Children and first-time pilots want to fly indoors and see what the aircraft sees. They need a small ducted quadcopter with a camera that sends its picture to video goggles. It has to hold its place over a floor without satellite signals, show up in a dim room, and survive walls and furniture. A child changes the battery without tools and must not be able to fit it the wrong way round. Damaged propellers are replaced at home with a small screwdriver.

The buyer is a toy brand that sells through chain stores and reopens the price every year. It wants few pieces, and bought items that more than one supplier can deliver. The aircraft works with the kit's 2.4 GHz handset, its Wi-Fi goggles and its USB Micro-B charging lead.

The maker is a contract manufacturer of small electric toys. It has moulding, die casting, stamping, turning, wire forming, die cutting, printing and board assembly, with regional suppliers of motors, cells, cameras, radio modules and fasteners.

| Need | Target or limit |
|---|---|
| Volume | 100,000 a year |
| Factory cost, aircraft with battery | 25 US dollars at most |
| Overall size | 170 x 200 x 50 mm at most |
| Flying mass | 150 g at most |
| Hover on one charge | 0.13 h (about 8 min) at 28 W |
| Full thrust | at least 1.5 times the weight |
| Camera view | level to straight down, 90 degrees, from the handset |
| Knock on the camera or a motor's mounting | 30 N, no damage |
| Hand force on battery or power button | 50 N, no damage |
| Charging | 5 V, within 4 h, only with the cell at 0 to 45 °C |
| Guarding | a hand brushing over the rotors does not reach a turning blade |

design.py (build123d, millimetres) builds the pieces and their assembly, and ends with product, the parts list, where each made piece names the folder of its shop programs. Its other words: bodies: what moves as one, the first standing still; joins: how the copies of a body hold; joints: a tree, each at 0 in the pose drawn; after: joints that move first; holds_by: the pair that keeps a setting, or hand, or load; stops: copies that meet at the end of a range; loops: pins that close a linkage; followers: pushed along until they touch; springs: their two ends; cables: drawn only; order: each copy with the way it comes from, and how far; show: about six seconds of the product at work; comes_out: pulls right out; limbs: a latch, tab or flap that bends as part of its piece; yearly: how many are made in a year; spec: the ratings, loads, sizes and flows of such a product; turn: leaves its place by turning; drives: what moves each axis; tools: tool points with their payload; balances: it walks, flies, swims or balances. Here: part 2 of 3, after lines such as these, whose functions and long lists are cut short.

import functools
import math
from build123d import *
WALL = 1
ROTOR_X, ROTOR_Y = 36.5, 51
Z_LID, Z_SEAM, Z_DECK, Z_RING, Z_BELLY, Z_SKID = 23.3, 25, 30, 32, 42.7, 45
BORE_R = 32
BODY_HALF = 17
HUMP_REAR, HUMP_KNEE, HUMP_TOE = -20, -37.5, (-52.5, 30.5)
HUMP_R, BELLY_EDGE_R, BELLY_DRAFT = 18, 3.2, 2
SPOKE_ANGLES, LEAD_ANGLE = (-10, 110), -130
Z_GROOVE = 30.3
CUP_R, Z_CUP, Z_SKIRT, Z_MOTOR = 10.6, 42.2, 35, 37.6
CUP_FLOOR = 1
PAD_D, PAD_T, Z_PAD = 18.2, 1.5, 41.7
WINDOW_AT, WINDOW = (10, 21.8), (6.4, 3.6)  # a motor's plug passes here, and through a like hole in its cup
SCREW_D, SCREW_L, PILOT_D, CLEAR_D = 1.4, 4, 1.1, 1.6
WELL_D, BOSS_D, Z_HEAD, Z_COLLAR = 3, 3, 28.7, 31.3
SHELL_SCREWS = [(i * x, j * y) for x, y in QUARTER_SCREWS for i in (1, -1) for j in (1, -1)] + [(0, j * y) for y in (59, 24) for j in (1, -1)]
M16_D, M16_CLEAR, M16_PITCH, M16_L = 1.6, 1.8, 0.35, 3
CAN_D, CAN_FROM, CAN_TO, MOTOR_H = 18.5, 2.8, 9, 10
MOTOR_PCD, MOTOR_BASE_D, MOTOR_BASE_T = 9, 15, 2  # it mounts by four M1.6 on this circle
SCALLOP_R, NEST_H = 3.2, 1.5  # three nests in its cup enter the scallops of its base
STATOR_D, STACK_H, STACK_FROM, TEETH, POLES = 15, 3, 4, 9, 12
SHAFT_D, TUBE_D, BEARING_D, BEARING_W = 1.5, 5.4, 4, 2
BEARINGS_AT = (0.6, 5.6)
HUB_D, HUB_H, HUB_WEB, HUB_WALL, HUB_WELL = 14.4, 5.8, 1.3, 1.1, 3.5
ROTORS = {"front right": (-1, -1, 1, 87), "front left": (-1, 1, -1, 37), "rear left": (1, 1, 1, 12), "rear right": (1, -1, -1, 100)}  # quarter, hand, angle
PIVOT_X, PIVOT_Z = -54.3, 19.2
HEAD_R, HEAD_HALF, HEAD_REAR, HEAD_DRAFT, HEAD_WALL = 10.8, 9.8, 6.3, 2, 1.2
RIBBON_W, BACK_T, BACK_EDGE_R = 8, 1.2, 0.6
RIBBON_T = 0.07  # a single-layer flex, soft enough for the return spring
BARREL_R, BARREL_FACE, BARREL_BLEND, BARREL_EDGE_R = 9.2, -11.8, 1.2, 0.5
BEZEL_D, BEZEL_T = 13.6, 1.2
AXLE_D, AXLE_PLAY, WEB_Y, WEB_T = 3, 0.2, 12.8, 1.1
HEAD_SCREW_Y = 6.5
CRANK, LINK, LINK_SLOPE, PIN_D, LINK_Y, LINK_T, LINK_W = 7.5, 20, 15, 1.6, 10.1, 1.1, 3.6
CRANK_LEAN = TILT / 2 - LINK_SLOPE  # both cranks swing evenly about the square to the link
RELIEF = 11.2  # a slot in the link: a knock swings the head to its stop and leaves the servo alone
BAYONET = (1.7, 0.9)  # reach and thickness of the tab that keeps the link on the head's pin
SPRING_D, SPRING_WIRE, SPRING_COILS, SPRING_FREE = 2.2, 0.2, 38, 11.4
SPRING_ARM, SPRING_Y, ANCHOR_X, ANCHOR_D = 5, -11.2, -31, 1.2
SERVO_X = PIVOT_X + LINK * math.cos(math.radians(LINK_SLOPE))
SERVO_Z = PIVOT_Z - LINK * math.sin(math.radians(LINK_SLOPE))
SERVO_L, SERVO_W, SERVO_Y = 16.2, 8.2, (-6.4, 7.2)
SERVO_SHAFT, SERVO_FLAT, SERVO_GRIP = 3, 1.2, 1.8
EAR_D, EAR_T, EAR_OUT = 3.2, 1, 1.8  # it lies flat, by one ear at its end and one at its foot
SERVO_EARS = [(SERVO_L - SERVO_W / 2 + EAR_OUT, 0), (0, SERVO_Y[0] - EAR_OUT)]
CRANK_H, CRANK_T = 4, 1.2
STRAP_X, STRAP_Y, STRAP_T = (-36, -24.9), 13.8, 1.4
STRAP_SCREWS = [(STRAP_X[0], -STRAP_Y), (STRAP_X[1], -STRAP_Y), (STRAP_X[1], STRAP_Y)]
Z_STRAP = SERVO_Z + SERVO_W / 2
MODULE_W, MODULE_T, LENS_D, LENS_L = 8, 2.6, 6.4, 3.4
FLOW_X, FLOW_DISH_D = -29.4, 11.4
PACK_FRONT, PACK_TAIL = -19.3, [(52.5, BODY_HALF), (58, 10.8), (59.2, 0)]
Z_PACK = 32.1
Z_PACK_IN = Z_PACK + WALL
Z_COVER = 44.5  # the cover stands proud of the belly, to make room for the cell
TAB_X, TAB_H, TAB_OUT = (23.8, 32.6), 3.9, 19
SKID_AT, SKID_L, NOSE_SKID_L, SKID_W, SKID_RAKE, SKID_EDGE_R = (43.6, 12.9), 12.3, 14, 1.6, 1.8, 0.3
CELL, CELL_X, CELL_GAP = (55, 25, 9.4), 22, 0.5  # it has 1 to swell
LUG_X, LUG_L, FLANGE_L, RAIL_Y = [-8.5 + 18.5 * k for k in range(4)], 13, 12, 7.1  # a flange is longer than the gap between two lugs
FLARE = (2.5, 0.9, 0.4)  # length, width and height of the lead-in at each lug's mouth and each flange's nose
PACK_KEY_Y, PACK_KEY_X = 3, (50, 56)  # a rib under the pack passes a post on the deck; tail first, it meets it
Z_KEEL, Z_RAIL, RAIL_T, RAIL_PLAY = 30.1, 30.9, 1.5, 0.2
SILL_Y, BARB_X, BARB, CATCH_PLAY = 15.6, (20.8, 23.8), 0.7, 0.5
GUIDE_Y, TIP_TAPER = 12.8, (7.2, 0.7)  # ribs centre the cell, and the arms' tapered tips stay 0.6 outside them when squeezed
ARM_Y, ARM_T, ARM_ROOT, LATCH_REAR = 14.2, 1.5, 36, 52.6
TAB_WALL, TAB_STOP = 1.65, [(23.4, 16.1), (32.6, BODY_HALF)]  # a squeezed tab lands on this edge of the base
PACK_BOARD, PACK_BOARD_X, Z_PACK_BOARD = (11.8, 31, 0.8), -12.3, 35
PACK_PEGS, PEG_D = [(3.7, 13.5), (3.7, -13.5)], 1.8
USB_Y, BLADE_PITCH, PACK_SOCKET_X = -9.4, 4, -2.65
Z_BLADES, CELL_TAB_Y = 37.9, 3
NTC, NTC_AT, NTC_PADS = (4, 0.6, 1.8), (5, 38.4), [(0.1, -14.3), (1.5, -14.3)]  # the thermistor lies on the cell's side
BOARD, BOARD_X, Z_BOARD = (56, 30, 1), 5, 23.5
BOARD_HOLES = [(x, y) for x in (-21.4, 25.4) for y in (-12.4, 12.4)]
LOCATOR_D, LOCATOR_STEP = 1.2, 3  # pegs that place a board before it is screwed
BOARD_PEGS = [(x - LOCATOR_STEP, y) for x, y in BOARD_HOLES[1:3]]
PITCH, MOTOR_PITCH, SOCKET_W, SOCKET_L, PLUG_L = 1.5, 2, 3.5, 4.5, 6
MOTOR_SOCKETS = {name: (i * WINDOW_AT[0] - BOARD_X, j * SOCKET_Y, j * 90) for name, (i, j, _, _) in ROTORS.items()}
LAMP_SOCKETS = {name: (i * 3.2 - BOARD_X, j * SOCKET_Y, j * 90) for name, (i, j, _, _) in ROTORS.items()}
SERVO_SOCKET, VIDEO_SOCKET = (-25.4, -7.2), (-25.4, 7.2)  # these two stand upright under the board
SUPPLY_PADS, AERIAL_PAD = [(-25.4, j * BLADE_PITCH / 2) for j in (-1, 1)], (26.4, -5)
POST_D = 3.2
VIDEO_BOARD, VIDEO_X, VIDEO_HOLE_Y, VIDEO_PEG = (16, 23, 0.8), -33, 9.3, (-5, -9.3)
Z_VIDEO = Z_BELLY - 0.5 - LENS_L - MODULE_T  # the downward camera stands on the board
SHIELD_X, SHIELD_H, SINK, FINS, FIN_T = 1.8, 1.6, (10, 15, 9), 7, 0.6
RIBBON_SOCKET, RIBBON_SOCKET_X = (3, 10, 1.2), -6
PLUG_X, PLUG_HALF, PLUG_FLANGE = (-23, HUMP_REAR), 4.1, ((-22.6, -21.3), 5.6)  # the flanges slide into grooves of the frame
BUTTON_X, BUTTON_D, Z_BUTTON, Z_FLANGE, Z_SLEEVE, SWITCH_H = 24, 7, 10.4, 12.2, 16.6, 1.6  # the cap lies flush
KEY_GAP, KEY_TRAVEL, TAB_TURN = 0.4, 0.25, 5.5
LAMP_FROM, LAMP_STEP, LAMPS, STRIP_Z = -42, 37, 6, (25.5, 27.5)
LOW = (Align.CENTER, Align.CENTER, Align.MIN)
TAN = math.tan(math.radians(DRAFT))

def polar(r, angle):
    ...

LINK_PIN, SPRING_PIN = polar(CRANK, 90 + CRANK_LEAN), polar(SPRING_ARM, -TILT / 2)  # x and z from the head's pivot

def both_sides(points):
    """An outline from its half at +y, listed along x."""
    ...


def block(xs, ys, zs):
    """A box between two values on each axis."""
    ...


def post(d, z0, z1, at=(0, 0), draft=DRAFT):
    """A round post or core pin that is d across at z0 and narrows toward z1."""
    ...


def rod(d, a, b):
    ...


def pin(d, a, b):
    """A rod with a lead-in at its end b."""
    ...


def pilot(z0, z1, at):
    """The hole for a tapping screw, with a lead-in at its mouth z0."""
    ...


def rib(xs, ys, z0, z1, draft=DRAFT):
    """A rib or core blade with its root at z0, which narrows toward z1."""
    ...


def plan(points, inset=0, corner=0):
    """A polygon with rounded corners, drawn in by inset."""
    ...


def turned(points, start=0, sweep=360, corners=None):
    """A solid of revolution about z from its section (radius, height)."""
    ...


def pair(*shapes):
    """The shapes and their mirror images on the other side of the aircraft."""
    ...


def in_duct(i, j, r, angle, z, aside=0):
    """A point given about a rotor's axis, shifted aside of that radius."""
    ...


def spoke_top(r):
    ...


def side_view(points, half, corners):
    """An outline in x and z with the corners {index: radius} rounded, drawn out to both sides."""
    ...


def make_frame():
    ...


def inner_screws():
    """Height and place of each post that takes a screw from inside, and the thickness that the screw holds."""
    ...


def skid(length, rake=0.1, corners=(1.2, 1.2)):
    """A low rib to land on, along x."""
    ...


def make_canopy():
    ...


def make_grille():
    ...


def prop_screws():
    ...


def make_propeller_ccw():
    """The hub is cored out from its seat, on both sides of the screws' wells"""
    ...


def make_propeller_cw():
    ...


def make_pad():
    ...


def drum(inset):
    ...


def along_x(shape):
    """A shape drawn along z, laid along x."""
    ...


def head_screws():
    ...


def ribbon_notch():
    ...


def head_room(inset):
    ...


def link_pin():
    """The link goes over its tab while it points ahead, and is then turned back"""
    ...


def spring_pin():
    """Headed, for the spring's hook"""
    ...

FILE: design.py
@functools.cache
def make_camera_shell():
    front = BARREL_FACE + BEZEL_T + 0.5
    shoulder = BARREL_FACE + 0.2 + LENS_L
    with BuildPart() as inner:  # the module's pocket and two screw posts
        add(rib((-5.1, 5.1), (-5.1, 5.1), front, shoulder + 2))
        add([post(POST_D + 0.4, front, HEAD_REAR, at) for at in head_screws()])
        add(pair(rib((-0.8, 0.8), (HEAD_SCREW_Y, HEAD_HALF - 0.8), front, HEAD_REAR - 1.2, 0.5)))
        add([block((-4.1, 4.1), (-4.1, 4.1), (shoulder, shoulder + MODULE_T)), rib((-4.2, 4.2), (-4.2, 4.2), HEAD_REAR + 1, shoulder + MODULE_T, 0.5)], mode=Mode.SUBTRACT)
        add([pilot(HEAD_REAR, HEAD_REAR - SCREW_L, at) for at in head_screws()], mode=Mode.SUBTRACT)
    hood = turned([(7.4, BARREL_FACE + 0.8), (BARREL_R - 0.1, BARREL_FACE + 0.8), (BARREL_R - 0.2, BARREL_FACE - 1.6), (7.5, BARREL_FACE - 1.6)], -36, 72, {2: 0.4, 3: 0.4})
    with BuildPart() as shell:
        add(drum(0))
        add(along_x(turned([(0, -1), (BARREL_R + 0.15, -1), (BARREL_R - 0.05, BARREL_FACE), (0, BARREL_FACE)], corners={2: BARREL_EDGE_R})))
        fillet(shell.faces().filter_by(GeomType.CONE).edges().filter_by(GeomType.BSPLINE), BARREL_BLEND)
        add(along_x(hood))
        add([head_room(HEAD_WALL), ribbon_notch()], mode=Mode.SUBTRACT)
        add(along_x(inner.part))
        add([along_x(post(BEZEL_D + 0.2, BARREL_FACE, BARREL_FACE + BEZEL_T, draft=0)), along_x(post(LENS_D + 0.2, BARREL_FACE, shoulder, draft=0))], mode=Mode.SUBTRACT)
        side = HEAD_HALF - 0.3
        add(pair(rod(AXLE_D + 1, (0, side, 0), (0, WEB_Y - 0.2, 0)), pin(AXLE_D, (0, side, 0), (0, WEB_Y + WEB_T + 0.1, 0))))
        add([link_pin(), spring_pin()])
    return shell.part


def make_camera_back():
    high = HEAD_R - HEAD_REAR * math.tan(math.radians(HEAD_DRAFT))
    wide = HEAD_HALF - HEAD_REAR * TAN
    with BuildPart() as back:
        with BuildSketch(Plane.YZ.offset(HEAD_REAR)):
            RectangleRounded(2 * wide, 2 * high, 1.5)
        extrude(amount=BACK_T)
        fillet(back.edges().group_by(Axis.X)[-1], BACK_EDGE_R)
        with BuildSketch(Plane.YZ.offset(HEAD_REAR)):  # a spigot at each corner
            with GridLocations(2 * (HEAD_HALF - HEAD_WALL) - 3.6, 2 * (HEAD_R - HEAD_WALL) - 1.1, 2, 2):
                Rectangle(2.6, 1)
        extrude(amount=-1)
        add([ribbon_notch(), *[along_x(post(CLEAR_D, HEAD_REAR, HEAD_REAR + BACK_T, at, 0)) for at in head_screws()]], mode=Mode.SUBTRACT)
    return back.part


def make_lens_bezel():
    with BuildPart() as bezel:
        add(turned([(LENS_D / 2 + 0.1, 0), (BEZEL_D / 2, 0), (BEZEL_D / 2, BEZEL_T), (5.2, BEZEL_T), (4.7, BEZEL_T - 0.3), (4.3, BEZEL_T), (LENS_D / 2 + 0.1, BEZEL_T)]))
    return bezel.part


# Battery pack


def pack_plan(inset):
    with BuildSketch() as sketch:
        add(plan(both_sides([(PACK_FRONT, BODY_HALF), *PACK_TAIL]), inset))
        fillet([v for v in sketch.vertices() if v.X > 0 and abs(v.Y) > 1], 6 - inset)
        fillet([v for v in sketch.vertices() if v.X > 0 and abs(v.Y) < 1], 30 - inset)
    return sketch.sketch


def pack_skin(inset):
    low = Z_PACK_IN - 0.5 * bool(inset)
    with BuildPart() as skin:
        for z in (low, Z_COVER - inset):
            with BuildSketch(Plane.XY.offset(z)):
                add(pack_plan(inset + (z - Z_PACK) * math.tan(math.radians(BELLY_DRAFT))))
        loft(ruled=True)
        fillet([e for e in skin.edges().group_by(Axis.Z)[-1] if e.center().X > PACK_FRONT + 3], BELLY_EDGE_R - inset)
    return skin.part


def pack_ports():
    """The cover's notches: blades, USB Micro-B charging socket and both tabs."""
    front = (PACK_FRONT - 1, PACK_FRONT + 1.6)
    tab = block((TAB_X[0] - 0.4, TAB_X[1] + 0.4), (SILL_Y - 0.2, TAB_OUT), (Z_PACK, Z_PACK_IN + TAB_H + 0.3))
    return [block(front, (-3, 3), (Z_PACK, Z_BLADES + 1.5)), block(front, (USB_Y - 4.3, USB_Y + 4.3), (Z_PACK, Z_PACK_BOARD + 4.1)), *pair(tab)]


def pack_pegs():
    return [(PACK_BOARD_X + x, y) for x, y in PACK_PEGS]


@functools.cache
def make_battery_cover():
    with BuildPart() as cover:
        add(pack_skin(0))
        add(pair(Pos(*SKID_AT) * skid(SKID_L, SKID_RAKE, (2.5, 0.4))))
        add([pack_skin(WALL), *pack_ports(), post(1.8, Z_COVER, Z_COVER - 0.2, (20, 0))], mode=Mode.SUBTRACT)
        x, y = pack_pegs()[0]
        hold = rib((x - 0.6, x + 0.6), (y - 1.5, BODY_HALF), Z_COVER, Z_PACK_BOARD + PACK_BOARD[2] + 0.2, 0.5) & pack_skin(WALL / 2)
        add(pair(hold))  # they hold the board down
        add(rib((LATCH_REAR - 1.1, LATCH_REAR - 0.1), (-8, 8), Z_COVER - WALL + 0.2, Z_PACK_IN + TAB_H + 0.2, 0.5))  # it holds the latch down
    return cover.part


def flange_windows():
    return pair(*[block((x - FLANGE_L / 2, x + FLANGE_L / 2), (RAIL_Y + 0.5, RAIL_Y + 1.9), (Z_RAIL - FLARE[2], Z_PACK_IN + 0.1)) for x in LUG_X])


def flange(x):
    """It runs under the deck's lips; both ends are pointed from the side and from above."""
    nose, tail, root = x - FLANGE_L / 2, x + FLANGE_L / 2, RAIL_Y + 0.5
    with BuildPart() as part:
        with BuildSketch(Plane.XY.offset(Z_KEEL)):
            add(plan([(nose, root), (tail, root), (tail, root + 1), (tail - 1, root + 1.4), (nose + FLARE[0], root + 1.4), (nose, root + 1.4 - FLARE[1])]))
        extrude(amount=Z_RAIL - Z_KEEL)
        add([side_view([(end, Z_RAIL - FLARE[2] + 0.1), (end + run, Z_RAIL), (end, Z_RAIL)], BODY_HALF, {}) for end, run in ((nose, FLARE[0]), (tail, -1))], mode=Mode.SUBTRACT)
    return part.part


@functools.cache
def make_battery_base():
    """Only its edge is seen."""
    top, wall = Z_PACK_IN, BODY_HALF - WALL - 0.2
    cell_front, cell_rear = (CELL_X + way * (CELL[0] / 2 + CELL_GAP) for way in (-1, 1))
    with BuildPart() as base:
        with BuildSketch(Plane.XY.offset(Z_PACK)):
            add(pack_plan(0))
        extrude(amount=WALL)
        add(flange_windows(), mode=Mode.SUBTRACT)
        nose, end = HUMP_REAR + 0.1, PACK_TAIL[0][0] + 2
        rail = Pos(0, RAIL_Y + 0.5 - RAIL_T / 2) * side_view([(nose, Z_PACK), (nose, Z_KEEL + 1), (nose + FLARE[0], Z_KEEL), (end, Z_KEEL), (end, Z_PACK)], RAIL_T / 2, {})
        add([*pair(rail, *map(flange, LUG_X)), block(PACK_KEY_X, (PACK_KEY_Y - 0.6, PACK_KEY_Y + 0.6), (Z_KEEL + 0.1, Z_PACK))])
        chamfer([e for e in base.edges().filter_by(Axis.Z) if e.center().X < HUMP_REAR + 0.2], 0.3)
        ledge = block((PACK_FRONT + 1.2, PACK_BOARD_X), (5.2, 6.2), (top, Z_PACK_BOARD))
        lip = block((PACK_BOARD_X + 2, BARB_X[0] - 3), (wall - 1, wall), (top, top + 1.2))
        root = block((ARM_ROOT, LATCH_REAR - 4), (GUIDE_Y, ARM_Y - 0.1), (top, top + 2.8))
        guide = block((0, BARB_X[0] - 1), (GUIDE_Y, GUIDE_Y + 1), (top, top + 2.8))
        add(pair(ledge, lip, root, guide, block((LATCH_REAR + 0.1, LATCH_REAR + 1.1), (2, RAIL_Y), (top, top + 2.8))))
        add([block((cell_front - 1, cell_front), (-6, 6), (top, Z_PACK_BOARD)), block((cell_rear, LATCH_REAR - ARM_T - 0.1), (-6, 6), (top, top + 2.8))])
        add([post(POST_D, top, Z_PACK_BOARD, at) for at in pack_pegs()] + [pin(PEG_D, (*at, top), (*at, Z_PACK_BOARD + PACK_BOARD[2])) for at in pack_pegs()])
        add([block((PACK_FRONT, PACK_FRONT + 1), (y - half, y + half), (top, Z_PACK_BOARD + 0.4)) for y, half in ((0, 2.9), (USB_Y, 4.2))])
        slot = block((BARB_X[0] - 0.3, BARB_X[1] + 0.4), (ARM_Y - 1.7, BODY_HALF + 1), (Z_PACK - 1, top + 1))
        add(pair(slot), mode=Mode.SUBTRACT)
        with BuildSketch(Plane.XY.offset(Z_PACK)):
            add(pair(plan([*TAB_STOP, (TAB_STOP[0][0], BODY_HALF)])))
        extrude(amount=WALL, dir=(0, 0, 1), mode=Mode.SUBTRACT)
    return base.part


def tab_pocket():
    return block((TAB_X[0] + 1.1, TAB_X[1] - 1.1), (ARM_Y + ARM_T + 0.1, TAB_OUT - TAB_WALL), (Z_PACK_IN, Z_PACK_IN + TAB_H - 1.1))


def make_battery_latch():
    """One spring with both tabs and both barbs."""
    out = ARM_Y + ARM_T
    bridge = LATCH_REAR - ARM_T
    half = [(BARB_X[0], ARM_Y + TIP_TAPER[1]), (BARB_X[0] + TIP_TAPER[0], ARM_Y), (bridge - 1.9, ARM_Y), (bridge, ARM_Y - 1.9), (bridge, 0), (LATCH_REAR, 0), (LATCH_REAR, out - 2.7), (LATCH_REAR - 2.7, out),
            (TAB_X[1], out), (TAB_X[1], TAB_OUT), (TAB_X[0], TAB_OUT), (TAB_X[0], out), (BARB_X[0], out)]
    with BuildPart() as latch:
        with BuildSketch(Plane.XY.offset(Z_PACK_IN)):
            add(plan(half))
        extrude(amount=TAB_H)
        add(block(TAB_X, (TAB_OUT - TAB_WALL, TAB_OUT), (Z_PACK + 0.2, Z_PACK_IN)))
        with BuildSketch(Plane.XY.offset(Z_PACK)):
            with Locations((sum(TAB_X) / 2, TAB_OUT)):
                with GridLocations(1.05, 0, 7, 1):
                    RegularPolygon(0.35, 4)
        extrude(amount=WALL + TAB_H, mode=Mode.SUBTRACT)
        add(tab_pocket(), mode=Mode.SUBTRACT)
        with BuildSketch(Plane.XY.offset(Z_PACK_IN)):
            add(plan([(BARB_X[0], ARM_Y), (BARB_X[1], ARM_Y), (BARB_X[1], SILL_Y + BARB), (BARB_X[1] - 0.8, SILL_Y + BARB), (BARB_X[0], SILL_Y - 0.5)]))
        extrude(amount=Z_DECK + 0.3 - Z_PACK_IN)
        mirror(about=Plane.XZ)
    return latch.part


# Tilt drive and button


def shaft_section(grow=0):
    with BuildSketch() as sketch:
        Circle(SERVO_SHAFT / 2 + grow)
        with Locations((0, -SERVO_FLAT - grow - 1)):
            Rectangle(4, 2, mode=Mode.SUBTRACT)
    return sketch.sketch


def make_servo_crank():
    """Drawn along z, from the back of its hub; the arm points to +y, and its pin back through the link."""
    with BuildPart() as crank:
        Cylinder(SERVO_SHAFT / 2 + 0.9, CRANK_H, align=LOW)
        with BuildSketch(Plane.XY.offset(CRANK_H)):
            SlotCenterPoint((0, CRANK / 2), (0, CRANK), 3)
        extrude(amount=-CRANK_T)
        add(pin(PIN_D, (0, CRANK, CRANK_H - CRANK_T), (0, CRANK, CRANK_H - CRANK_T - LINK_T - 0.2)))
        extrude(shaft_section(0.03), amount=SERVO_GRIP, mode=Mode.SUBTRACT)
        add([post(CLEAR_D, 0, CRANK_H, draft=0), post(WELL_D, CRANK_H, SERVO_GRIP + 1)], mode=Mode.SUBTRACT)
    return crank.part


def make_tilt_link():
    """The eye with the keyway sits on the head; the spring holds the slot's far end against the crank's pin."""
    eye, end = PIN_D + 0.2, LINK - 0.1
    with BuildPart() as link:
        with BuildSketch():
            SlotCenterPoint((end / 2, 0), (end, 0), LINK_W)
            SlotCenterPoint((end - RELIEF / 2, 0), (end, 0), eye, mode=Mode.SUBTRACT)
            Circle(eye / 2, mode=Mode.SUBTRACT)
            Rectangle(BAYONET[0] + 0.2, BAYONET[1] + 0.2, align=(Align.MIN, Align.CENTER), mode=Mode.SUBTRACT)
        extrude(amount=LINK_T)
    return link.part


SPRING_ENDS = [(PIVOT_X + SPRING_PIN[0] + ANCHOR_D / 2, SPRING_Y, PIVOT_Z + SPRING_PIN[1]), (ANCHOR_X - ANCHOR_D / 2, SPRING_Y, PIVOT_Z + SPRING_PIN[1])]
SPRING_L = math.dist(*SPRING_ENDS)


def make_tilt_spring():
    with BuildPart() as spring:
        add(ring(SPRING_D, SPRING_D - 2 * SPRING_WIRE, 0, SPRING_L))
    return spring.part


def servo_screws():
    return [(SERVO_X + x, y) for x, y in SERVO_EARS]


def anchor_window():
    """Steel reaches the lip of the spring's anchor through it."""
    x = ANCHOR_X + ANCHOR_D / 2
    return block((x, x + 1), (SPRING_Y - ANCHOR_D / 2, SPRING_Y + ANCHOR_D / 2), (SPRING_ENDS[1][2] - 0.4, Z_STRAP + STRAP_T))


def make_servo_strap():
    """The servo is screwed under it; it lies on three posts of the frame, guides the link and anchors the spring."""
    top, edge, nose = Z_STRAP + STRAP_T, LINK_Y - 0.3, SERVO_X - SERVO_W / 2
    front, rear, neck = STRAP_X[0] - EAR_OUT, STRAP_X[1] + EAR_OUT, RIBBON_W / 2 + 0.8
    seat, lip = SERVO_Z + EAR_T / 2, SPRING_ENDS[1][2] - 0.4
    with BuildPart() as strap:
        with BuildSketch(Plane.XY.offset(Z_STRAP)):
            add(plan([(front, -STRAP_Y), (rear, -STRAP_Y), (rear, STRAP_Y), (rear - 2.8, STRAP_Y), (rear - 2.8, edge), (nose - 1.3, edge), (nose - 1.3, neck), (front, neck)]))
            with Locations(*STRAP_SCREWS):
                Circle(EAR_OUT)
                Circle(CLEAR_D / 2, mode=Mode.SUBTRACT)
            SlotCenterPoint((rear, 0), servo_screws()[0], 2 * EAR_OUT)
        extrude(amount=STRAP_T)
        add([post(EAR_D + 0.1, Z_STRAP, seat, at) for at in servo_screws()])
        add([block((nose - 1.3, nose - 0.1), (neck, SERVO_Y[1]), (Z_STRAP - 1.5, Z_STRAP)), block((rear - 4, rear), (SERVO_Y[1] + 0.1, SERVO_Y[1] + 1.3), (Z_STRAP - 1.5, Z_STRAP))])
        add(block((nose - 1.3, rear - 4.5), (edge - 1.2, edge), (top, top + 2.5)))
        collar = [(POST_D / 2 + 0.1, top), (POST_D / 2 + 1.1, top), (POST_D / 2 + 1.1, top + 1.2), (POST_D / 2 + 0.5, top + 1.2), (POST_D / 2 + 0.1, top + 0.6)]
        add([Pos(*at) * turned(collar, start, 75) for at, start in zip(STRAP_SCREWS, (10, 95, 255))])
        x, r = ANCHOR_X, ANCHOR_D / 2
        add(Pos(0, SPRING_Y) * side_view([(x - r, Z_STRAP), (x - r, lip - 1), (x + r + 0.7, lip - 1), (x + r + 0.7, lip), (x + r, lip), (x + r, Z_STRAP)], r, {}))
        add([anchor_window(), *[pilot(seat, Z_STRAP + 0.4, at) for at in servo_screws()]], mode=Mode.SUBTRACT)
    return strap.part


def make_power_button():
    skirt, tip = BUTTON_D + 1.7, Z_BOARD - BOARD[2] - SWITCH_H - KEY_GAP
    with BuildPart() as button:
        add([post(BUTTON_D, Z_FLANGE, Z_BUTTON), post(skirt, Z_FLANGE, Z_SLEEVE)])
        add([post(skirt - 2, Z_SLEEVE, Z_FLANGE + 1), post(BUTTON_D - 2, Z_FLANGE + 1, Z_BUTTON + 1)], mode=Mode.SUBTRACT)
        add(post(2.5, Z_BUTTON + 0.5, tip))
    return button.part


# Boards, bare


def make_main_board():
    with BuildPart() as board:
        with BuildSketch():
            RectangleRounded(*BOARD[:2], 2)
            with Locations(*BOARD_HOLES):
                Circle(CLEAR_D / 2, mode=Mode.SUBTRACT)
            with Locations(*BOARD_PEGS):
                Circle(LOCATOR_D / 2 + 0.1, mode=Mode.SUBTRACT)
        extrude(amount=BOARD[2])
    return board.part


def make_pack_board():
    with BuildPart() as board:
        with BuildSketch():
            RectangleRounded(*PACK_BOARD[:2], 1)
            with Locations(*PACK_PEGS):
                Circle(PEG_D / 2 + 0.1, mode=Mode.SUBTRACT)
        extrude(amount=PACK_BOARD[2])
    return board.part


# Bought: the 1503 motor, from its mounting face toward -z, with its leads at +x


def ring(outside, inside, z0, z1):
    return turned([(inside / 2, z0), (outside / 2, z0), (outside / 2, z1), (inside / 2, z1)])


def base_screws():
    return [polar(MOTOR_PCD / 2, 45 + 90 * k) for k in range(4)]


def make_motor_base():
    with BuildPart() as base:
        with BuildSketch():
            Circle(MOTOR_BASE_D / 2)
            with PolarLocations(MOTOR_BASE_D / 2, 4):
                Circle(SCALLOP_R, mode=Mode.SUBTRACT)
            with Locations(*base_screws()):
                Circle(M16_D / 2, mode=Mode.SUBTRACT)
        extrude(amount=-MOTOR_BASE_T)
        end = -BEARINGS_AT[1] - BEARING_W
        add(post(TUBE_D, 0, end, draft=0))
        seats = [post(BEARING_D, 0, -BEARINGS_AT[0] - BEARING_W, draft=0), post(BEARING_D, -BEARINGS_AT[1], end, draft=0)]
        add([*seats, post(BEARING_D - 0.8, 0, end, draft=0)], mode=Mode.SUBTRACT)
    return base.part


def make_motor_stator():
    with BuildPart() as stator:
        with BuildSketch(Plane.XY.offset(-STACK_FROM)):
            Circle(STATOR_D / 2)
            Circle(STATOR_D / 2 - 0.7, mode=Mode.SUBTRACT)
            with PolarLocations(STATOR_D / 2, TEETH, 180 / TEETH):
                Rectangle(3, 1.1, mode=Mode.SUBTRACT)
            with PolarLocations(STATOR_D / 4 + 0.8, TEETH):
                Rectangle(STATOR_D / 2 - 2.2, 1.2)
            Circle(TUBE_D / 2 + 1)
            Circle(TUBE_D / 2, mode=Mode.SUBTRACT)
        extrude(amount=-STACK_H)
    return stator.part


def make_motor_windings():
    middle = -STACK_FROM - STACK_H / 2
    with BuildPart() as coil:
        with BuildSketch(Plane.YZ.offset(4)):
            with Locations((0, middle)):
                SlotOverall(STACK_H + 1.8, 2.7, rotation=90)
                Rectangle(1.2, STACK_H, mode=Mode.SUBTRACT)
        extrude(amount=2.6)
    with BuildPart() as windings:
        with PolarLocations(0, TEETH):
            add(coil.part)
        add(ring(8.6, 7.2, -STACK_FROM + 0.2, -STACK_FROM + 0.7))
    return windings.part


def make_motor_bearing():
    with BuildPart() as bearing:
        add(ring(BEARING_D, SHAFT_D, 0, -BEARING_W))
        add([ring(BEARING_D - 0.8, SHAFT_D + 0.7, z, z - 0.15) for z in (0, 0.15 - BEARING_W)], mode=Mode.SUBTRACT)
    return bearing.part


def make_motor_can():
    with BuildPart() as can:
        add(ring(CAN_D, CAN_D - 1, -CAN_FROM, -CAN_TO))
    return can.part


def make_motor_magnets():
    with BuildPart() as magnets:
        with BuildSketch(Plane.XY.offset(0.3 - STACK_FROM)):
            Circle(CAN_D / 2 - 0.65)
            with PolarLocations(0, POLES):
                Rectangle(CAN_D / 2, 3.3, align=(Align.MIN, Align.CENTER), mode=Mode.SUBTRACT)
        gaps = extrude(amount=-STACK_H - 0.6, mode=Mode.PRIVATE)
        add(ring(CAN_D - 1, STATOR_D + 0.5, 0.3 - STACK_FROM, -STACK_FROM - STACK_H - 0.3))
        add(gaps, mode=Mode.SUBTRACT)
    return magnets.part


def make_motor_cap():
    r, under = CAN_D / 2, 1.8 - MOTOR_H
    with BuildPart() as cap:
        add(turned([(SHAFT_D / 2, under + 0.55), (1.1, under + 0.55), (1.1, under), (r - 0.5, under), (r - 0.5, -CAN_TO), (r, -CAN_TO), (r - 0.9, -MOTOR_H), (SHAFT_D / 2, -MOTOR_H)]))
        with BuildSketch(Plane.XY.offset(-MOTOR_H)):
            with PolarLocations(6.6, 6, 30):
                SlotOverall(4.6, 2.6, rotation=90)
            with Locations(*prop_screws()):
                Circle(M16_D / 2)
        extrude(amount=3, mode=Mode.SUBTRACT)
    return cap.part


def make_motor_shaft():
    with BuildPart() as shaft:
        add(post(SHAFT_D - 0.02, -0.05, -MOTOR_H - 3.6, draft=0))
        chamfer(shaft.edges().group_by(Axis.Z)[0], 0.2)
        add(post(2.8, 0.35 - BEARINGS_AT[0], 0.05 - BEARINGS_AT[0], draft=0))  # the retaining clip
    return shaft.part


# Bought: cameras, servo, electrics


def make_camera_module():
    """The lens looks along +z; its front lies on z = 0."""
    with BuildPart() as module:
        add([post(LENS_D, 0, -LENS_L, draft=0), block((-MODULE_W / 2, MODULE_W / 2), (-MODULE_W / 2, MODULE_W / 2), (-LENS_L, -LENS_L - MODULE_T))])
        add(post(4, 0, -0.5, draft=40), mode=Mode.SUBTRACT)
        with PolarLocations(2.6, 8):
            Cylinder(0.3, 0.4, mode=Mode.SUBTRACT)
    return module.part


def make_camera_lens():
    with BuildPart() as lens:
        with BuildSketch(Plane.XZ):
            with BuildLine():
                Polyline((0, -0.1), (0, -0.5), (1.5, -0.5))
                RadiusArc((1.5, -0.5), (0, -0.1), -3.1)
            make_face()
        revolve(axis=Axis.Z)
    return lens.part


RIBBON_END = (HEAD_REAR + 1.2, HEAD_R - 1.6)


def make_camera_ribbon():
    """The module's flexible tail, as far as it moves with the head."""
    root = BARREL_FACE + 0.2 + LENS_L + MODULE_T
    path = [(root, -3), (root, 2.5), (HEAD_REAR - 5, RIBBON_END[1]), RIBBON_END]
    under = [(RIBBON_END[0], RIBBON_END[1] - RIBBON_T), (HEAD_REAR - 5 + RIBBON_T / 2, RIBBON_END[1] - RIBBON_T), (root + RIBBON_T, 2.5 - RIBBON_T / 2), (root + RIBBON_T, -3)]
    with BuildPart() as ribbon:
        add(side_view(path + under, RIBBON_W / 2, {}))
    return ribbon.part


def make_servo_case():
    """About its output, which points to +y"""
    with BuildPart() as case:
        add(block((-SERVO_W / 2, SERVO_L - SERVO_W / 2), SERVO_Y, (-SERVO_W / 2, SERVO_W / 2)))
        fillet(case.edges().filter_by(Axis.Y), 0.5)
        add([rod(6.2, (0, 0, 0), (0, SERVO_Y[1] + 1.1, 0)), rod(3.6, (4, 0, 0), (4, SERVO_Y[1] + 1.1, 0))])
        with BuildSketch():
            for (x, y), (u, v) in zip(SERVO_EARS, ((EAR_OUT, 0), (0, -EAR_OUT))):
                SlotCenterPoint((x - u, y - v), (x, y), EAR_D)
            with Locations(*SERVO_EARS):
                Circle(CLEAR_D / 2, mode=Mode.SUBTRACT)
        extrude(amount=EAR_T / 2, both=True)
        add(rod(SERVO_SHAFT + 0.1, (0, SERVO_Y[1] - 2, 0), (0, LINK_Y, 0)), mode=Mode.SUBTRACT)
    return case.part


def make_servo_output():
    """Drawn along z, from the back of the crank's hub"""
    with BuildPart() as output:
        add(post(SERVO_SHAFT, -3.3, SERVO_GRIP, draft=0))
        add(block((-2, 2), (-2, -SERVO_FLAT), (-0.2, SERVO_GRIP)), mode=Mode.SUBTRACT)
        chamfer(output.edges().group_by(Axis.Z)[-1], 0.2)
        add(post(PILOT_D, SERVO_GRIP, SERVO_GRIP - SCREW_L, draft=0), mode=Mode.SUBTRACT)
    return output.part


def ribbon_tongue(play):
    """What mates in the front camera's board-to-board connector, about the video board; one corner is its key."""
    x, y = RIBBON_SOCKET[0] / 2 - 0.5 - play, RIBBON_SOCKET[1] / 2 - 0.5 - play
    with BuildPart() as tongue:
        with BuildSketch(Plane((RIBBON_SOCKET_X, 0, -VIDEO_BOARD[2] - RIBBON_SOCKET[2]))):
            add(plan([(-x, -y), (x, -y), (x, y - 0.8), (x - 0.8, y), (-x, y)]))
        extrude(amount=RIBBON_SOCKET[2] - 0.3)
    return tongue.part


def make_video_board():
    """Its shield and the front camera's socket lie under it and face the open frame"""
    with BuildPart() as board:
        with BuildSketch():
            RectangleRounded(*VIDEO_BOARD[:2], 1.5)
            with Locations((0, VIDEO_HOLE_Y), (0, -VIDEO_HOLE_Y)):
                Circle(CLEAR_D / 2, mode=Mode.SUBTRACT)
            with Locations(VIDEO_PEG):
                Circle(LOCATOR_D / 2 + 0.1, mode=Mode.SUBTRACT)
        extrude(amount=-VIDEO_BOARD[2])
        for x, size in ((SHIELD_X, (*SINK[:2], SHIELD_H)), (RIBBON_SOCKET_X, RIBBON_SOCKET)):
            with Locations((x, 0, -VIDEO_BOARD[2] - size[2])):
                Box(*size, align=LOW)
        add(ribbon_tongue(0), mode=Mode.SUBTRACT)
    return board.part


def make_ribbon_plug():
    """On its stiffener at the ribbon's end"""
    with BuildPart() as part:
        with Locations((RIBBON_SOCKET_X, 0, -VIDEO_BOARD[2] - RIBBON_SOCKET[2] - 0.5)):
            Box(RIBBON_SOCKET[0] + 0.4, RIBBON_SOCKET[1] + 0.4, 0.5, align=LOW)
        add(ribbon_tongue(-0.01))
    return part.part


def make_heat_sink():
    """Its fins hang toward -z and run along the air's way"""
    with BuildPart() as sink:
        with BuildSketch():
            Rectangle(*SINK[:2])
        extrude(amount=-1.2)
        with BuildSketch():
            with GridLocations(0, (SINK[1] - FIN_T) / (FINS - 1), 1, FINS):
                Rectangle(SINK[0], FIN_T)
        extrude(amount=-SINK[2])
    return sink.part

def make_lamp_strip():
    """Flexible strip about a rotor's axis, its middle at +x"""
    r, span = BORE_R + WALL + (Z_RING + STRIP_Z[1] - 2 * Z_SEAM) * TAN, LAMP_STEP * (LAMPS - 1)
    with BuildPart() as strip:
        add(turned([(r, STRIP_Z[0]), (r + 0.25, STRIP_Z[0]), (r + 0.25, STRIP_Z[1]), (r, STRIP_Z[1])], -span / 2 - 3, span + 6))
        with Locations((0, 0, sum(STRIP_Z) / 2)):
            with PolarLocations(r + 0.5, LAMPS, -span / 2, span, endpoint=True):
                Box(0.7, 1.6, 0.9)
    return strip.part


def socket(poles, pitch=PITCH):
    """Header with its mouth at +z, a slot for the plug's key and a window for its barb"""
    length = pitch * (poles - 1) + 3
    with BuildPart() as part:
        Box(length, SOCKET_W, SOCKET_L, align=LOW)
        add([block((0.5 - length / 2, length / 2 - 0.5), (0.5 - SOCKET_W / 2, SOCKET_W / 2 - 0.5), (1.3, SOCKET_L)), block((-0.5, 0.5), (0, SOCKET_W), (2.2, SOCKET_L))], mode=Mode.SUBTRACT)
        add(block((-1.1, 1.1), (-SOCKET_W, 0), (2.2, 3.5)), mode=Mode.SUBTRACT)
    return part.part


def plug(poles, pitch=PITCH):
    length, half = pitch * (poles - 1) + 3, SOCKET_W / 2 - 0.52
    with BuildPart() as part:
        add([block((0.52 - length / 2, length / 2 - 0.52), (-half, half), (1.3, PLUG_L)), block((-0.4, 0.4), (0, SOCKET_W / 2), (2.4, PLUG_L))])
        add(Rot(0, 0, -90) * side_view([(0, 2.3), (half, 2.3), (half + 0.32, 3.2), (half, 3.5), (0, 3.5)], 1, {}))
    return part.part


def make_switch():
    with BuildPart() as switch:
        Box(3, 2.5, SWITCH_H - KEY_TRAVEL, align=LOW)
        add(post(1.6, SWITCH_H, 0.8 - KEY_TRAVEL, draft=0), mode=Mode.SUBTRACT)
    return switch.part


def make_switch_plunger():
    with BuildPart() as plunger:
        add(post(1.5, 0.8, SWITCH_H, draft=0))
    return plunger.part


def battery_blades():
    return pair(block((HUMP_REAR - 1, HUMP_REAR + 5), (BLADE_PITCH / 2 - 0.3, BLADE_PITCH / 2 + 0.3), (Z_BLADES - 1.1, Z_BLADES + 1.1)))


def make_battery_plug():
    """An upright header that is soldered into the main board, with two blades and a flange on each side"""
    xs, wide = PLUG_FLANGE
    top = Z_BLADES + 2.2
    with BuildPart() as part:
        add(block(xs, (-wide, wide), (Z_PACK + 1, top)))
        chamfer(part.edges().group_by(Axis.Z)[-1], 0.4)
        foot = block((PLUG_X[0], BOARD_X + SUPPLY_PADS[0][0] + 1.9), (-PLUG_HALF, PLUG_HALF), (Z_BOARD, Z_BOARD + 2.5))
        add([block(PLUG_X, (-PLUG_HALF, PLUG_HALF), (Z_BOARD, top)), foot, *battery_blades()])
    return part.part


def make_battery_socket():
    """Sprung jaws for the two blades"""
    x, z = PACK_BOARD_X + PACK_SOCKET_X, Z_PACK_BOARD + PACK_BOARD[2]
    with BuildPart() as part:
        add(block((x - 3, x + 3), (-4, 4), (z, Z_BLADES + 2.1)))
        add([Pos(0.5, 0) * blade for blade in battery_blades()], mode=Mode.SUBTRACT)
    return part.part


def make_cell():
    with BuildPart() as cell:
        Box(*CELL, align=LOW)
        fillet(cell.edges().filter_by(Axis.X), 1.5)
    return cell.part


def make_thermistor():
    with BuildPart() as film:
        Box(*NTC)
    return film.part


def cross_screw(d, length, head_d, head_h, point):
    with BuildPart() as screw:
        add(turned([(0, -length), (d / 2 - point / 2, -length), (d / 2, point - length), (d / 2, 0), (head_d / 2, 0), (head_d / 2, head_h / 2), (head_d / 3, head_h), (0, head_h)]))
        with BuildSketch(Plane.XY.offset(head_h)):
            Rectangle(head_d * 0.55, 0.35)
            Rectangle(0.35, head_d * 0.55)
        extrude(amount=-head_h * 0.6, mode=Mode.SUBTRACT)
    return screw.part


def make_tapping_screw():
    return cross_screw(SCREW_D, SCREW_L, 2.7, 1.15, 1.1)


def make_machine_screw():
    return cross_screw(M16_D, M16_L, 3.2, 1.3, 0.2)


# Places

FLIP = Rot(180, 0, 0)
TO_Y = Rot(-90, 0, 0) * Rot(0, 0, 180)  # z along +y, y along +z
TO_NOSE = Rot(0, -90, 0)
ON_BOARD = Pos(BOARD_X, 0, Z_BOARD - BOARD[2])
ON_SWITCH = Pos(BUTTON_X, 0, Z_BOARD - BOARD[2]) * FLIP
ON_HEAD = Pos(PIVOT_X, 0, PIVOT_Z)
ON_SERVO = Pos(SERVO_X, LINK_Y + LINK_T + 0.2 + CRANK_T - CRANK_H, SERVO_Z) * Rot(0, -CRANK_LEAN, 0) * TO_Y
ON_VIDEO = Pos(VIDEO_X, 0, Z_VIDEO)
HEAD_PIN, CRANK_PIN = ([x + LINK_PIN[0], LINK_Y + LINK_T / 2, z + LINK_PIN[1]] for x, z in ((PIVOT_X, PIVOT_Z), (SERVO_X, SERVO_Z)))
LENS_PLACES = [ON_HEAD * Pos(BARREL_FACE + 0.2, 0, 0) * TO_NOSE, Pos(FLOW_X, 0, Z_BELLY - 0.5)]
AXES = [(i * ROTOR_X, j * ROTOR_Y) for i, j, _, _ in ROTORS.values()]


def bearing_of(i, j, angle):
    """An angle of the rear left duct, mirrored into the quarter i, j."""
    x, y = polar(1, angle)
    return math.degrees(math.atan2(j * y, i * x))


def on_board(x, y, facing):
    """The place of a socket that lies on the board's upper side."""
    mouth = Vector(*polar(1, facing))
    return ON_BOARD * Plane((x, y, BOARD[2] + SOCKET_W / 2), x_dir=Vector(0, 0, 1).cross(mouth), z_dir=mouth).location


def under_board(x, y):
    """The place of a socket that stands under the board, its poles along y."""
    return ON_BOARD * Plane((x, y, 0), x_dir=(0, 1, 0), z_dir=(0, 0, -1)).location


STATORS = [Pos(*at, Z_MOTOR) * Rot(0, 0, bearing_of(i, j, LEAD_ANGLE)) for at, (i, j, _, _) in zip(AXES, ROTORS.values())]
BELLS = [Pos(*at, Z_MOTOR) * Rot(0, 0, angle) for at, (_, _, _, angle) in zip(AXES, ROTORS.values())]
HANDS = [hand for _, _, hand, _ in ROTORS.values()]
STRIPS = [Pos(*at) * Rot(0, 0, bearing_of(i, j, LAMP_FROM + LAMP_STEP * (LAMPS - 1) / 2)) for at, (i, j, _, _) in zip(AXES, ROTORS.values())]
INNER_SCREWS = [Pos(*at, z - t) * FLIP for z, at, t in inner_screws()]

if __name__ == "__main__":
    grille, pad, ccw, cw = make_grille(), make_pad(), make_propeller_ccw(), make_propeller_cw()
    base, stator, windings, bearing = make_motor_base(), make_motor_stator(), make_motor_windings(), make_motor_bearing()
    can, magnets, cap, shaft = make_motor_can(), make_motor_magnets(), make_motor_cap(), make_motor_shaft()
    tapping, machine, strip = make_tapping_screw(), make_machine_screw(), make_lamp_strip()
    module, lens = make_camera_module(), make_camera_lens()
    light_socket, light_plug, motor_socket, motor_plug = socket(2), plug(2), socket(3, MOTOR_PITCH), plug(3, MOTOR_PITCH)
    assembly = Compound(children=[
        Pos() * make_frame(),  # Frame-1
        Pos() * make_canopy(),  # Canopy-1
        *[Rot(0, 0, a) * Pos(0, ROTOR_Y) * grille for a in (0, 180)],  # Grille
        *[Pos(*at, Z_PAD) * pad for at in AXES],  # Landing pad
        *[place * base for place in STATORS],  # Motor base
        *[place * stator for place in STATORS],  # Motor stator
        *[place * windings for place in STATORS],  # Motor windings
        *[place * Pos(0, 0, -BEARINGS_AT[0]) * bearing for place in STATORS],  # Motor base bearing
        *[place * Pos(0, 0, -BEARINGS_AT[1]) * bearing for place in STATORS],  # Motor bell bearing
        *[place * can for place in BELLS],  # Motor can
        *[place * magnets for place in BELLS],  # Motor magnets
        *[place * cap for place in BELLS],  # Motor cap
        *[place * shaft for place in BELLS],  # Motor shaft
        *[place * Pos(*at, CUP_FLOOR) * machine for place in STATORS for at in base_screws()],  # Motor screw
        *[place * Pos(0, 0, -MOTOR_H) * ccw for place, hand in zip(BELLS, HANDS) if hand > 0],  # Propeller CCW
        *[place * Pos(0, 0, -MOTOR_H) * cw for place, hand in zip(BELLS, HANDS) if hand < 0],  # Propeller CW
        *[place * Pos(*at, -MOTOR_H - HUB_WEB) * FLIP * machine for place in BELLS for at in prop_screws()],  # Propeller screw
        *[place * strip for place in STRIPS],  # Light strip
        *[Pos(*at, Z_HEAD) * tapping for at in SHELL_SCREWS],  # Shell screw
        ON_HEAD * make_camera_shell(),  # Camera shell-1
        ON_HEAD * make_camera_back(),  # Camera back-1
        ON_HEAD * Pos(BARREL_FACE + BEZEL_T, 0, 0) * TO_NOSE * make_lens_bezel(),  # Lens bezel-1
        LENS_PLACES[0] * module,  # Front camera-1
        LENS_PLACES[0] * lens,  # Front camera lens-1
        ON_HEAD * make_camera_ribbon(),  # Front camera ribbon-1
        *[ON_HEAD * Pos(HEAD_REAR + BACK_T, y, 0) * Rot(0, 90, 0) * tapping for _, y in head_screws()],  # Camera screw
        LENS_PLACES[1] * module,  # Flow camera-1
        LENS_PLACES[1] * lens,  # Flow camera lens-1
        Pos(SERVO_X, 0, SERVO_Z) * make_servo_case(),  # Tilt servo case-1
        ON_SERVO * make_servo_output(),  # Tilt servo output-1
        ON_SERVO * make_servo_crank(),  # Servo crank-1
        ON_SERVO * Pos(0, 0, SERVO_GRIP + 1) * tapping,  # Crank screw-1
        Pos(HEAD_PIN[0], LINK_Y, HEAD_PIN[2]) * Rot(0, LINK_SLOPE, 0) * Rot(-90, 0, 0) * make_tilt_link(),  # Tilt link-1
        Pos(*SPRING_ENDS[0]) * Rot(0, 90, 0) * make_tilt_spring(),  # Tilt spring-1
        Pos() * make_servo_strap(),  # Servo strap-1
        *[Pos(*at, SERVO_Z - EAR_T / 2) * FLIP * tapping for at in servo_screws()],  # Servo screw
        *[place * tapping for place in INNER_SCREWS[-len(STRAP_SCREWS):]],  # Strap screw
        Pos(BUTTON_X, 0) * make_power_button(),  # Power button-1
        ON_BOARD * make_main_board(),  # Main board-1
        ON_SWITCH * make_switch(),  # Power switch-1
        ON_SWITCH * make_switch_plunger(),  # Power switch plunger-1
        *[on_board(*at) * motor_socket for at in MOTOR_SOCKETS.values()],  # Motor socket
        *[on_board(*at) * motor_plug for at in MOTOR_SOCKETS.values()],  # Motor plug
        *[on_board(*at) * light_socket for at in LAMP_SOCKETS.values()],  # Light socket
        *[on_board(*at) * light_plug for at in LAMP_SOCKETS.values()],  # Light plug
        under_board(*SERVO_SOCKET) * socket(3),  # Servo socket-1
        under_board(*SERVO_SOCKET) * plug(3),  # Servo plug-1
        under_board(*VIDEO_SOCKET) * socket(4),  # Video socket-1
        under_board(*VIDEO_SOCKET) * plug(4),  # Video plug-1
        ON_VIDEO * make_video_board(),  # Video board-1
        ON_VIDEO * make_ribbon_plug(),  # Front camera plug-1
        ON_VIDEO * Pos(SHIELD_X, 0, -VIDEO_BOARD[2] - SHIELD_H) * make_heat_sink(),  # Heat sink-1
        Pos() * make_battery_plug(),  # Battery plug-1
        *[place * tapping for place in INNER_SCREWS[:-len(STRAP_SCREWS)]],  # Board screw
        Pos() * make_battery_base(),  # Battery base-1
        Pos() * make_battery_cover(),  # Battery cover-1
        Pos() * make_battery_latch(),  # Battery latch-1
        Pos(CELL_X, 0, Z_PACK_IN) * make_cell(),  # Cell-1
        Pos(NTC_AT[0], -(CELL[1] + NTC[1]) / 2, NTC_AT[1]) * make_thermistor(),  # Cell thermistor-1
        Pos(PACK_BOARD_X, 0, Z_PACK_BOARD) * make_pack_board(),  # Pack board-1
        Pos() * make_battery_socket(),  # Battery socket-1
    ])


# Leads, each along its way


def cable(d, finish, points, bodies=None):
    """Each point heads from the one before it to the one after."""
    ways = [(Vector(b) - Vector(a)).normalized() for a, b in zip([points[0], *points], [*points[1:], points[-1]])]
    return {"d": d, "finish": finish, "through": [[body, list(at), list(way)] for body, at, way in zip(bodies or ["frame"] * len(points), points, ways)]}


def into_plug(place, aside):
    """The last straight run of a lead, into its plug."""
    return [list((place * Pos(aside, 0, PLUG_L + out)).position) for out in (1.2, 0)]


def motor_lead(name, k, finish):
    i, j, _, _ = ROTORS[name]
    cup = [(5.2, Z_MOTOR - 3.4), (5.7, Z_MOTOR - 1.4), (7.3, Z_MOTOR + 1), (9.8, Z_MOTOR + 2.4)]
    spoke = [*cup, *[(r, spoke_top(r) - 2.2) for r in (13, 20, 27)], (31, Z_GROOVE + 0.8), (35, Z_GROOVE + 0.7)]
    window = [i * (WINDOW_AT[0] + 0.5 - 1.3 * k), j * (WINDOW_AT[1] + 0.1), Z_DECK - 0.6]
    under = [i * (WINDOW_AT[0] - 1.7 * k), j * (WINDOW_AT[1] - 1.8), 26.5]
    return cable(0.7, finish, [*[in_duct(i, j, r, LEAD_ANGLE, z, -0.9 * k) for r, z in spoke], window, under, *into_plug(on_board(*MOTOR_SOCKETS[name]), i * j * k * MOTOR_PITCH)])


def lamp_lead(name, k, finish):
    """Blue is the strip's plus, and goes to pole 1 of every plug."""
    i, j, _, _ = ROTORS[name]
    z, end = sum(STRIP_Z) / 2 + 0.35 * k, LAMP_FROM + LAMP_STEP * (LAMPS - 1) + 3
    ring_way = [in_duct(i, j, r, a, z) for r, a in ((33.3, end), (33.8, 156), (34, 170), (34, 185), (34.4, 198), (36.4, 209))]
    return cable(0.5, finish, [*ring_way, [i * 4.8 - j * 0.5 * k, j * 25, z - 0.5], *into_plug(on_board(*LAMP_SOCKETS[name]), k * PITCH / 2)])


def servo_lead(k, finish):
    """Its loop leaves room to push the plug in."""
    x, y, end = SERVO_X - SERVO_W / 2 + SERVO_L, -3 + 0.7 * k, into_plug(under_board(*SERVO_SOCKET), k * PITCH)
    u, v, w = end[0]
    loop = [[x + back, y, z] for back, z in ((0, 11.2), (4, 11.2), (8, 11))]
    turn = [[x + 11 + 0.7 * k, (y + v) / 2, 11.2], [x + 8.5, v, 11.6], [u + 3, v, 11.9], [u + 0.8, v, w - 2.1]]
    return cable(0.6, finish, [*loop, *turn, *end])


def video_lead(k, finish):
    """Down behind the heat sink, between strap and main board, and round into its plug."""
    x, y, end = VIDEO_X + VIDEO_BOARD[0] / 2 - 0.6, 0.7 * k, into_plug(under_board(*VIDEO_SOCKET), k * PITCH)
    u, v, w = end[0]
    down = [[x + back, y, z] for back, z in ((0, Z_VIDEO - VIDEO_BOARD[2]), (0.4, 30), (0.6, 23.5), (1.4, 21.3), (3.6, 20.4), (8, 20.3))]
    turn = [[u + 6.4, (2 * y + v) / 3, 19], [u + 7.4, (y + 2 * v) / 3, 16], [u + 6, v, 13.2], [u + 3, v, 12.2], [u + 0.7, v, w - 1.9]]
    return cable(0.6, finish, [*down, *turn, *end])


def aerial_lead():
    """The radio's quarter-wave wire, which lies under the deck; its far end is free."""
    x, y = BOARD_X + AERIAL_PAD[0], AERIAL_PAD[1]
    return cable(0.6, "black plastic", [[x + back, y + aside, Z_BOARD + high] for back, aside, high in ((0, 0, 0), (0.6, 0, 1.9), (2.4, 0, 3.4), (5, 0, 4), (12, 1, 4), (17, 7, 4), (18, 16, 4))])


def front_ribbon():
    """From the head to its plug on the video board, with a loop of slack for the tilt."""
    end = VIDEO_X + RIBBON_SOCKET_X - RIBBON_SOCKET[0] / 2 - 0.2, Z_VIDEO - VIDEO_BOARD[2] - RIBBON_SOCKET[2] - 0.25
    loop = [(-45, 27.8), (-44, 25), (-43.8, 19.5), (-43.2, 17.2), (-41.8, 16.5), (-40.4, 17.2), (-39.9, 19.5), (-40.6, 25), (-42.4, 31), (-42.2, 33.2)]
    way = [(PIVOT_X + RIBBON_END[0], PIVOT_Z + RIBBON_END[1] - RIBBON_T / 2), *loop, end]
    return cable(RIBBON_T, AMBER, [[x, 0, z] for x, z in way], ["camera"] + ["frame"] * (len(way) - 1))


def thermistor_lead(k):
    """Along the cell's side and inside the cover's rib to the pack board."""
    (x, y), z, side = NTC_PADS[k], NTC_AT[1] - 0.3 + 0.6 * k, -(CELL[1] + NTC[1]) / 2
    way = [(NTC_AT[0] - NTC[0] / 2, side, z), (-4.8, side, z), (-6.4, side + 0.5, z), (-8, -11.3, z), (-9.8, -11.6, z), (PACK_BOARD_X + x, y + 0.9, z - 0.6)]
    return cable(0.3, "black plastic", [*way, (PACK_BOARD_X + x, y, Z_PACK_BOARD + PACK_BOARD[2])], ["battery"] * 7)


def cell_tab(j, finish):
    end, top = CELL_X - CELL[0] / 2, Z_PACK_BOARD + PACK_BOARD[2]
    return cable(0.3, finish, [[end - back, j * CELL_TAB_Y, top + high] for back, high in ((0, 1.6), (1.2, 1.3), (2.4, 0.4), (3.4, 0.1))], ["battery"] * 4)


# The product


def copies(name, count):
    return [f"{name}-{k + 1}" for k in range(count)]


def moulded(folder, material, finish, **more):
    return {"folder": folder, "material": material, "finish": finish, **more}


def unit(bought, material, finish, grams, **more):
    return {"bought": bought, "material": material, "finish": finish, "grams": grams, **more}


def tapped(places, z0, z1):
    return [{"male": False, "d": M16_D, "pitch": M16_PITCH, "from": [*at, z0], "to": [*at, z1]} for at in places]


def put(names, way=None, travel=20):
    return {"put": [names] if isinstance(names, str) else names, **({"from": way, "travel": travel} if way else {})}


def latch_arm(name, j):
    box = [[BARB_X[0] - 1, min(j * 13, j * 20), Z_DECK], [ARM_ROOT, max(j * 13, j * 20), Z_BELLY]]
    return {"name": name, "of": "Battery latch-1", "box": box, "at": [ARM_ROOT, j * (ARM_Y + ARM_T / 2), Z_PACK_IN], "axis": [0, 0, j], "range": [0, TAB_TURN]}


MOTOR = "brushless outrunner motor 1503, 9000 KV, 3.7 V, 5.5 A, 0.1 ohm, shaft 1.5"
FRONT_CAMERA = "camera module 720p, 8 x 8, with lens and single-layer ribbon"
FLOW_CAMERA = "optical flow camera module, 8 x 8, with lens, surface mount"
SERVO = "hobby servo 2 g with ears for lying flat, 3.7 V, plastic gears, 0.015 N m"
SWITCH = "tactile switch 3 x 2.5 x 1.6, surface mount, sprung, 3 N"
TAPPING = f"TAPPING {SCREW_D}x{SCREW_L}"
MACHINE = f"ISO7045 M{M16_D}x{M16_L} with nylon locking patch"
WHITE, SMOKE, AMBER = "#ececec plastic", "#453d36 plastic", "#b4570f plastic"
STATOR_PARTS = ["Motor base", "Motor stator", "Motor windings", "Motor base bearing", "Motor bell bearing"]
BELL_PARTS = ["Motor can", "Motor magnets", "Motor cap", "Motor shaft"]
PROPELLERS = [f"Propeller {'CCW' if hand > 0 else 'CW'}-{HANDS[:k + 1].count(hand)}" for k, hand in enumerate(HANDS)]
SOCKETS = [*copies("Motor socket", 4), *copies("Light socket", 4), "Servo socket-1", "Video socket-1"]
PLUGS = [name.replace("socket", "plug") for name in SOCKETS]
FULL_THRUST, KNOCK, FINGER = 0.55, 30, 50  # newtons
UP, DOWN, FORE, AFT, LEFT = [0, 0, 1], [0, 0, -1], [-1, 0, 0], [1, 0, 0], [0, 1, 0]


def spin(turns):
    """All rotors, each its own way."""
    return {f"{name} rotor": -360 * turns * hand for name, hand in zip(ROTORS, HANDS)}


product = {
    "name": "Ducted camera quadcopter H36",
    "yearly": 100000,
    "pieces": {
        "Frame": moulded("frame", "ABS", WHITE),
        "Canopy": moulded("canopy", "ABS", WHITE),
        "Grille": moulded("grille", "PP", "black plastic", flexible=True),
        "Propeller CCW": moulded("propeller_ccw", "PC", SMOKE),
        "Propeller CW": moulded("propeller_cw", "PC", SMOKE),
        "Camera shell": moulded("camera_shell", "ABS", WHITE),
        "Camera back": moulded("camera_back", "ABS", WHITE),
        "Lens bezel": moulded("lens_bezel", "ABS", "black plastic"),
        "Servo crank": moulded("servo_crank", "acetal (POM)", "black plastic"),
        "Tilt link": moulded("tilt_link", "acetal (POM)", "black plastic"),
        "Servo strap": moulded("servo_strap", "ABS", "black plastic"),
        "Power button": moulded("power_button", "ABS", WHITE),
        "Battery base": moulded("battery_base", "ABS", WHITE),
        "Battery cover": moulded("battery_cover", "ABS", WHITE),
        "Battery latch": moulded("battery_latch", "acetal (POM)", WHITE),
        "Landing pad": {"folder": "landing_pad", "material": "foam", "finish": "black foam"},
        "Tilt spring": {"folder": "tilt_spring", "material": "stainless steel 304", "finish": "steel"},
        "Main board": {"folder": "main_board", "material": "FR4", "finish": "green plastic"},
        "Pack board": {"folder": "pack_board", "material": "FR4", "finish": "green plastic"},
        "Motor base": unit(MOTOR, "aluminium 6061", "black anodised", 0.9, threads=tapped(base_screws(), 0, -MOTOR_BASE_T)),
        "Motor stator": unit(MOTOR, "silicon steel", "grey steel", 1.7),
        "Motor windings": unit(MOTOR, "copper", "copper", 1.3),
        "Motor base bearing": unit(MOTOR, "bearing steel", "steel", 0.12),
        "Motor bell bearing": unit(MOTOR, "bearing steel", "steel", 0.12),
        "Motor can": unit(MOTOR, "steel", "nickel", 1.3),
        "Motor magnets": unit(MOTOR, "neodymium", "nickel", 0.9),
        "Motor cap": unit(MOTOR, "aluminium 6061", "black anodised", 0.5, threads=tapped(prop_screws(), -MOTOR_H, 1.8 - MOTOR_H)),
        "Motor shaft": unit(MOTOR, "stainless steel", "steel", 0.2),
        "Front camera": unit(FRONT_CAMERA, "plastic and silicon", "black plastic", 0.5),
        "Front camera lens": unit(FRONT_CAMERA, "glass", "#2a2f38 plastic", 0.004),
        "Front camera ribbon": unit(FRONT_CAMERA, "polyimide and copper", AMBER, 0.08, flexible=True),
        "Flow camera": unit(FLOW_CAMERA, "plastic and silicon", "black plastic", 0.5),
        "Flow camera lens": unit(FLOW_CAMERA, "glass", "#2a2f38 plastic", 0.004),
        "Tilt servo case": unit(SERVO, "PA6", "black plastic", 1.9),
        "Tilt servo output": unit(SERVO, "acetal", "white plastic", 0.1),
        "Video board": unit("Wi-Fi video and optical flow module 3.7 V 1 W, with a camera socket", "FR4", "#1d4f8c plastic", 2),
        "Front camera plug": unit("keyed board-to-board plug, 0.4 mm, 24 poles, on the camera's ribbon", "LCP and bronze", "black plastic", 0.05),
        "Heat sink": unit("finned heat sink 10 x 15 x 9 with thermal adhesive tape", "aluminium 6063", "black anodised", 1.4),
        "Light strip": unit("flexible LED strip, 6 blue lamps with resistors, 3.7 V 0.1 W, self-adhesive", "polyimide and copper", "#b9c4ff plastic", 0.2, flexible=True),
        "Power switch": unit(SWITCH, "PA6", "steel", 0.02),
        "Power switch plunger": unit(SWITCH, "PA6", "black plastic", 0.002),
        "Motor socket": unit("keyed header, 2 mm, 3 poles, 6 A", "PA6", "ivory plastic", 0.16),
        "Motor plug": unit("keyed plug, 2 mm, 3 poles, 6 A", "PA6", "ivory plastic", 0.11),
        "Light socket": unit("keyed header, 1.5 mm, 2 poles", "PA6", "ivory plastic", 0.09),
        "Light plug": unit("keyed plug, 1.5 mm, 2 poles", "PA6", "ivory plastic", 0.06),
        "Servo socket": unit("keyed header, 1.5 mm, 3 poles", "PA6", "ivory plastic", 0.12),
        "Servo plug": unit("keyed plug, 1.5 mm, 3 poles", "PA6", "ivory plastic", 0.08),
        "Video socket": unit("keyed header, 1.5 mm, 4 poles", "PA6", "ivory plastic", 0.15),
        "Video plug": unit("keyed plug, 1.5 mm, 4 poles", "PA6", "ivory plastic", 0.1),
        "Battery plug": unit("upright battery blade header, 2 poles at 4 mm, 25 A", "PA6 and brass", "black plastic", 0.9),
        "Battery socket": unit("battery blade socket, 2 poles at 4 mm, 25 A", "PA6 and bronze", "black plastic", 0.4),
        "Cell": unit("lithium polymer pouch cell 942555, 3.7 V, 1200 mAh, 25 C", "foil pouch, lithium polymer", "silver foil", 24),
        "Cell thermistor": unit("film thermistor 10k NTC, B 3435, with leads", "polyimide", AMBER, 0.03),
        **{name: {"bought": TAPPING} for name in ("Shell screw", "Camera screw", "Crank screw", "Servo screw", "Strap screw", "Board screw")},
        **{name: {"bought": MACHINE} for name in ("Motor screw", "Propeller screw")},
    },
    "bodies": {
        "frame": ["Frame-1"],
        **{name: [*[f"{part}-{k + 1}" for part in BELL_PARTS], PROPELLERS[k], *copies("Propeller screw", 8)[2 * k:2 * k + 2]] for k, name in enumerate(ROTORS)},
        "camera": ["Camera shell-1", "Camera back-1", "Lens bezel-1", "Front camera-1", "Front camera lens-1", "Front camera ribbon-1", *copies("Camera screw", 2)],
        "crank": ["Tilt servo output-1", "Servo crank-1", "Crank screw-1"],
        "button": ["Power button-1"],
        "plunger": ["Power switch plunger-1"],
        "link": ["Tilt link-1"],
        "battery": ["Battery base-1", "Battery cover-1", "Battery latch-1", "Cell-1", "Cell thermistor-1", "Pack board-1", "Battery socket-1"],
    },
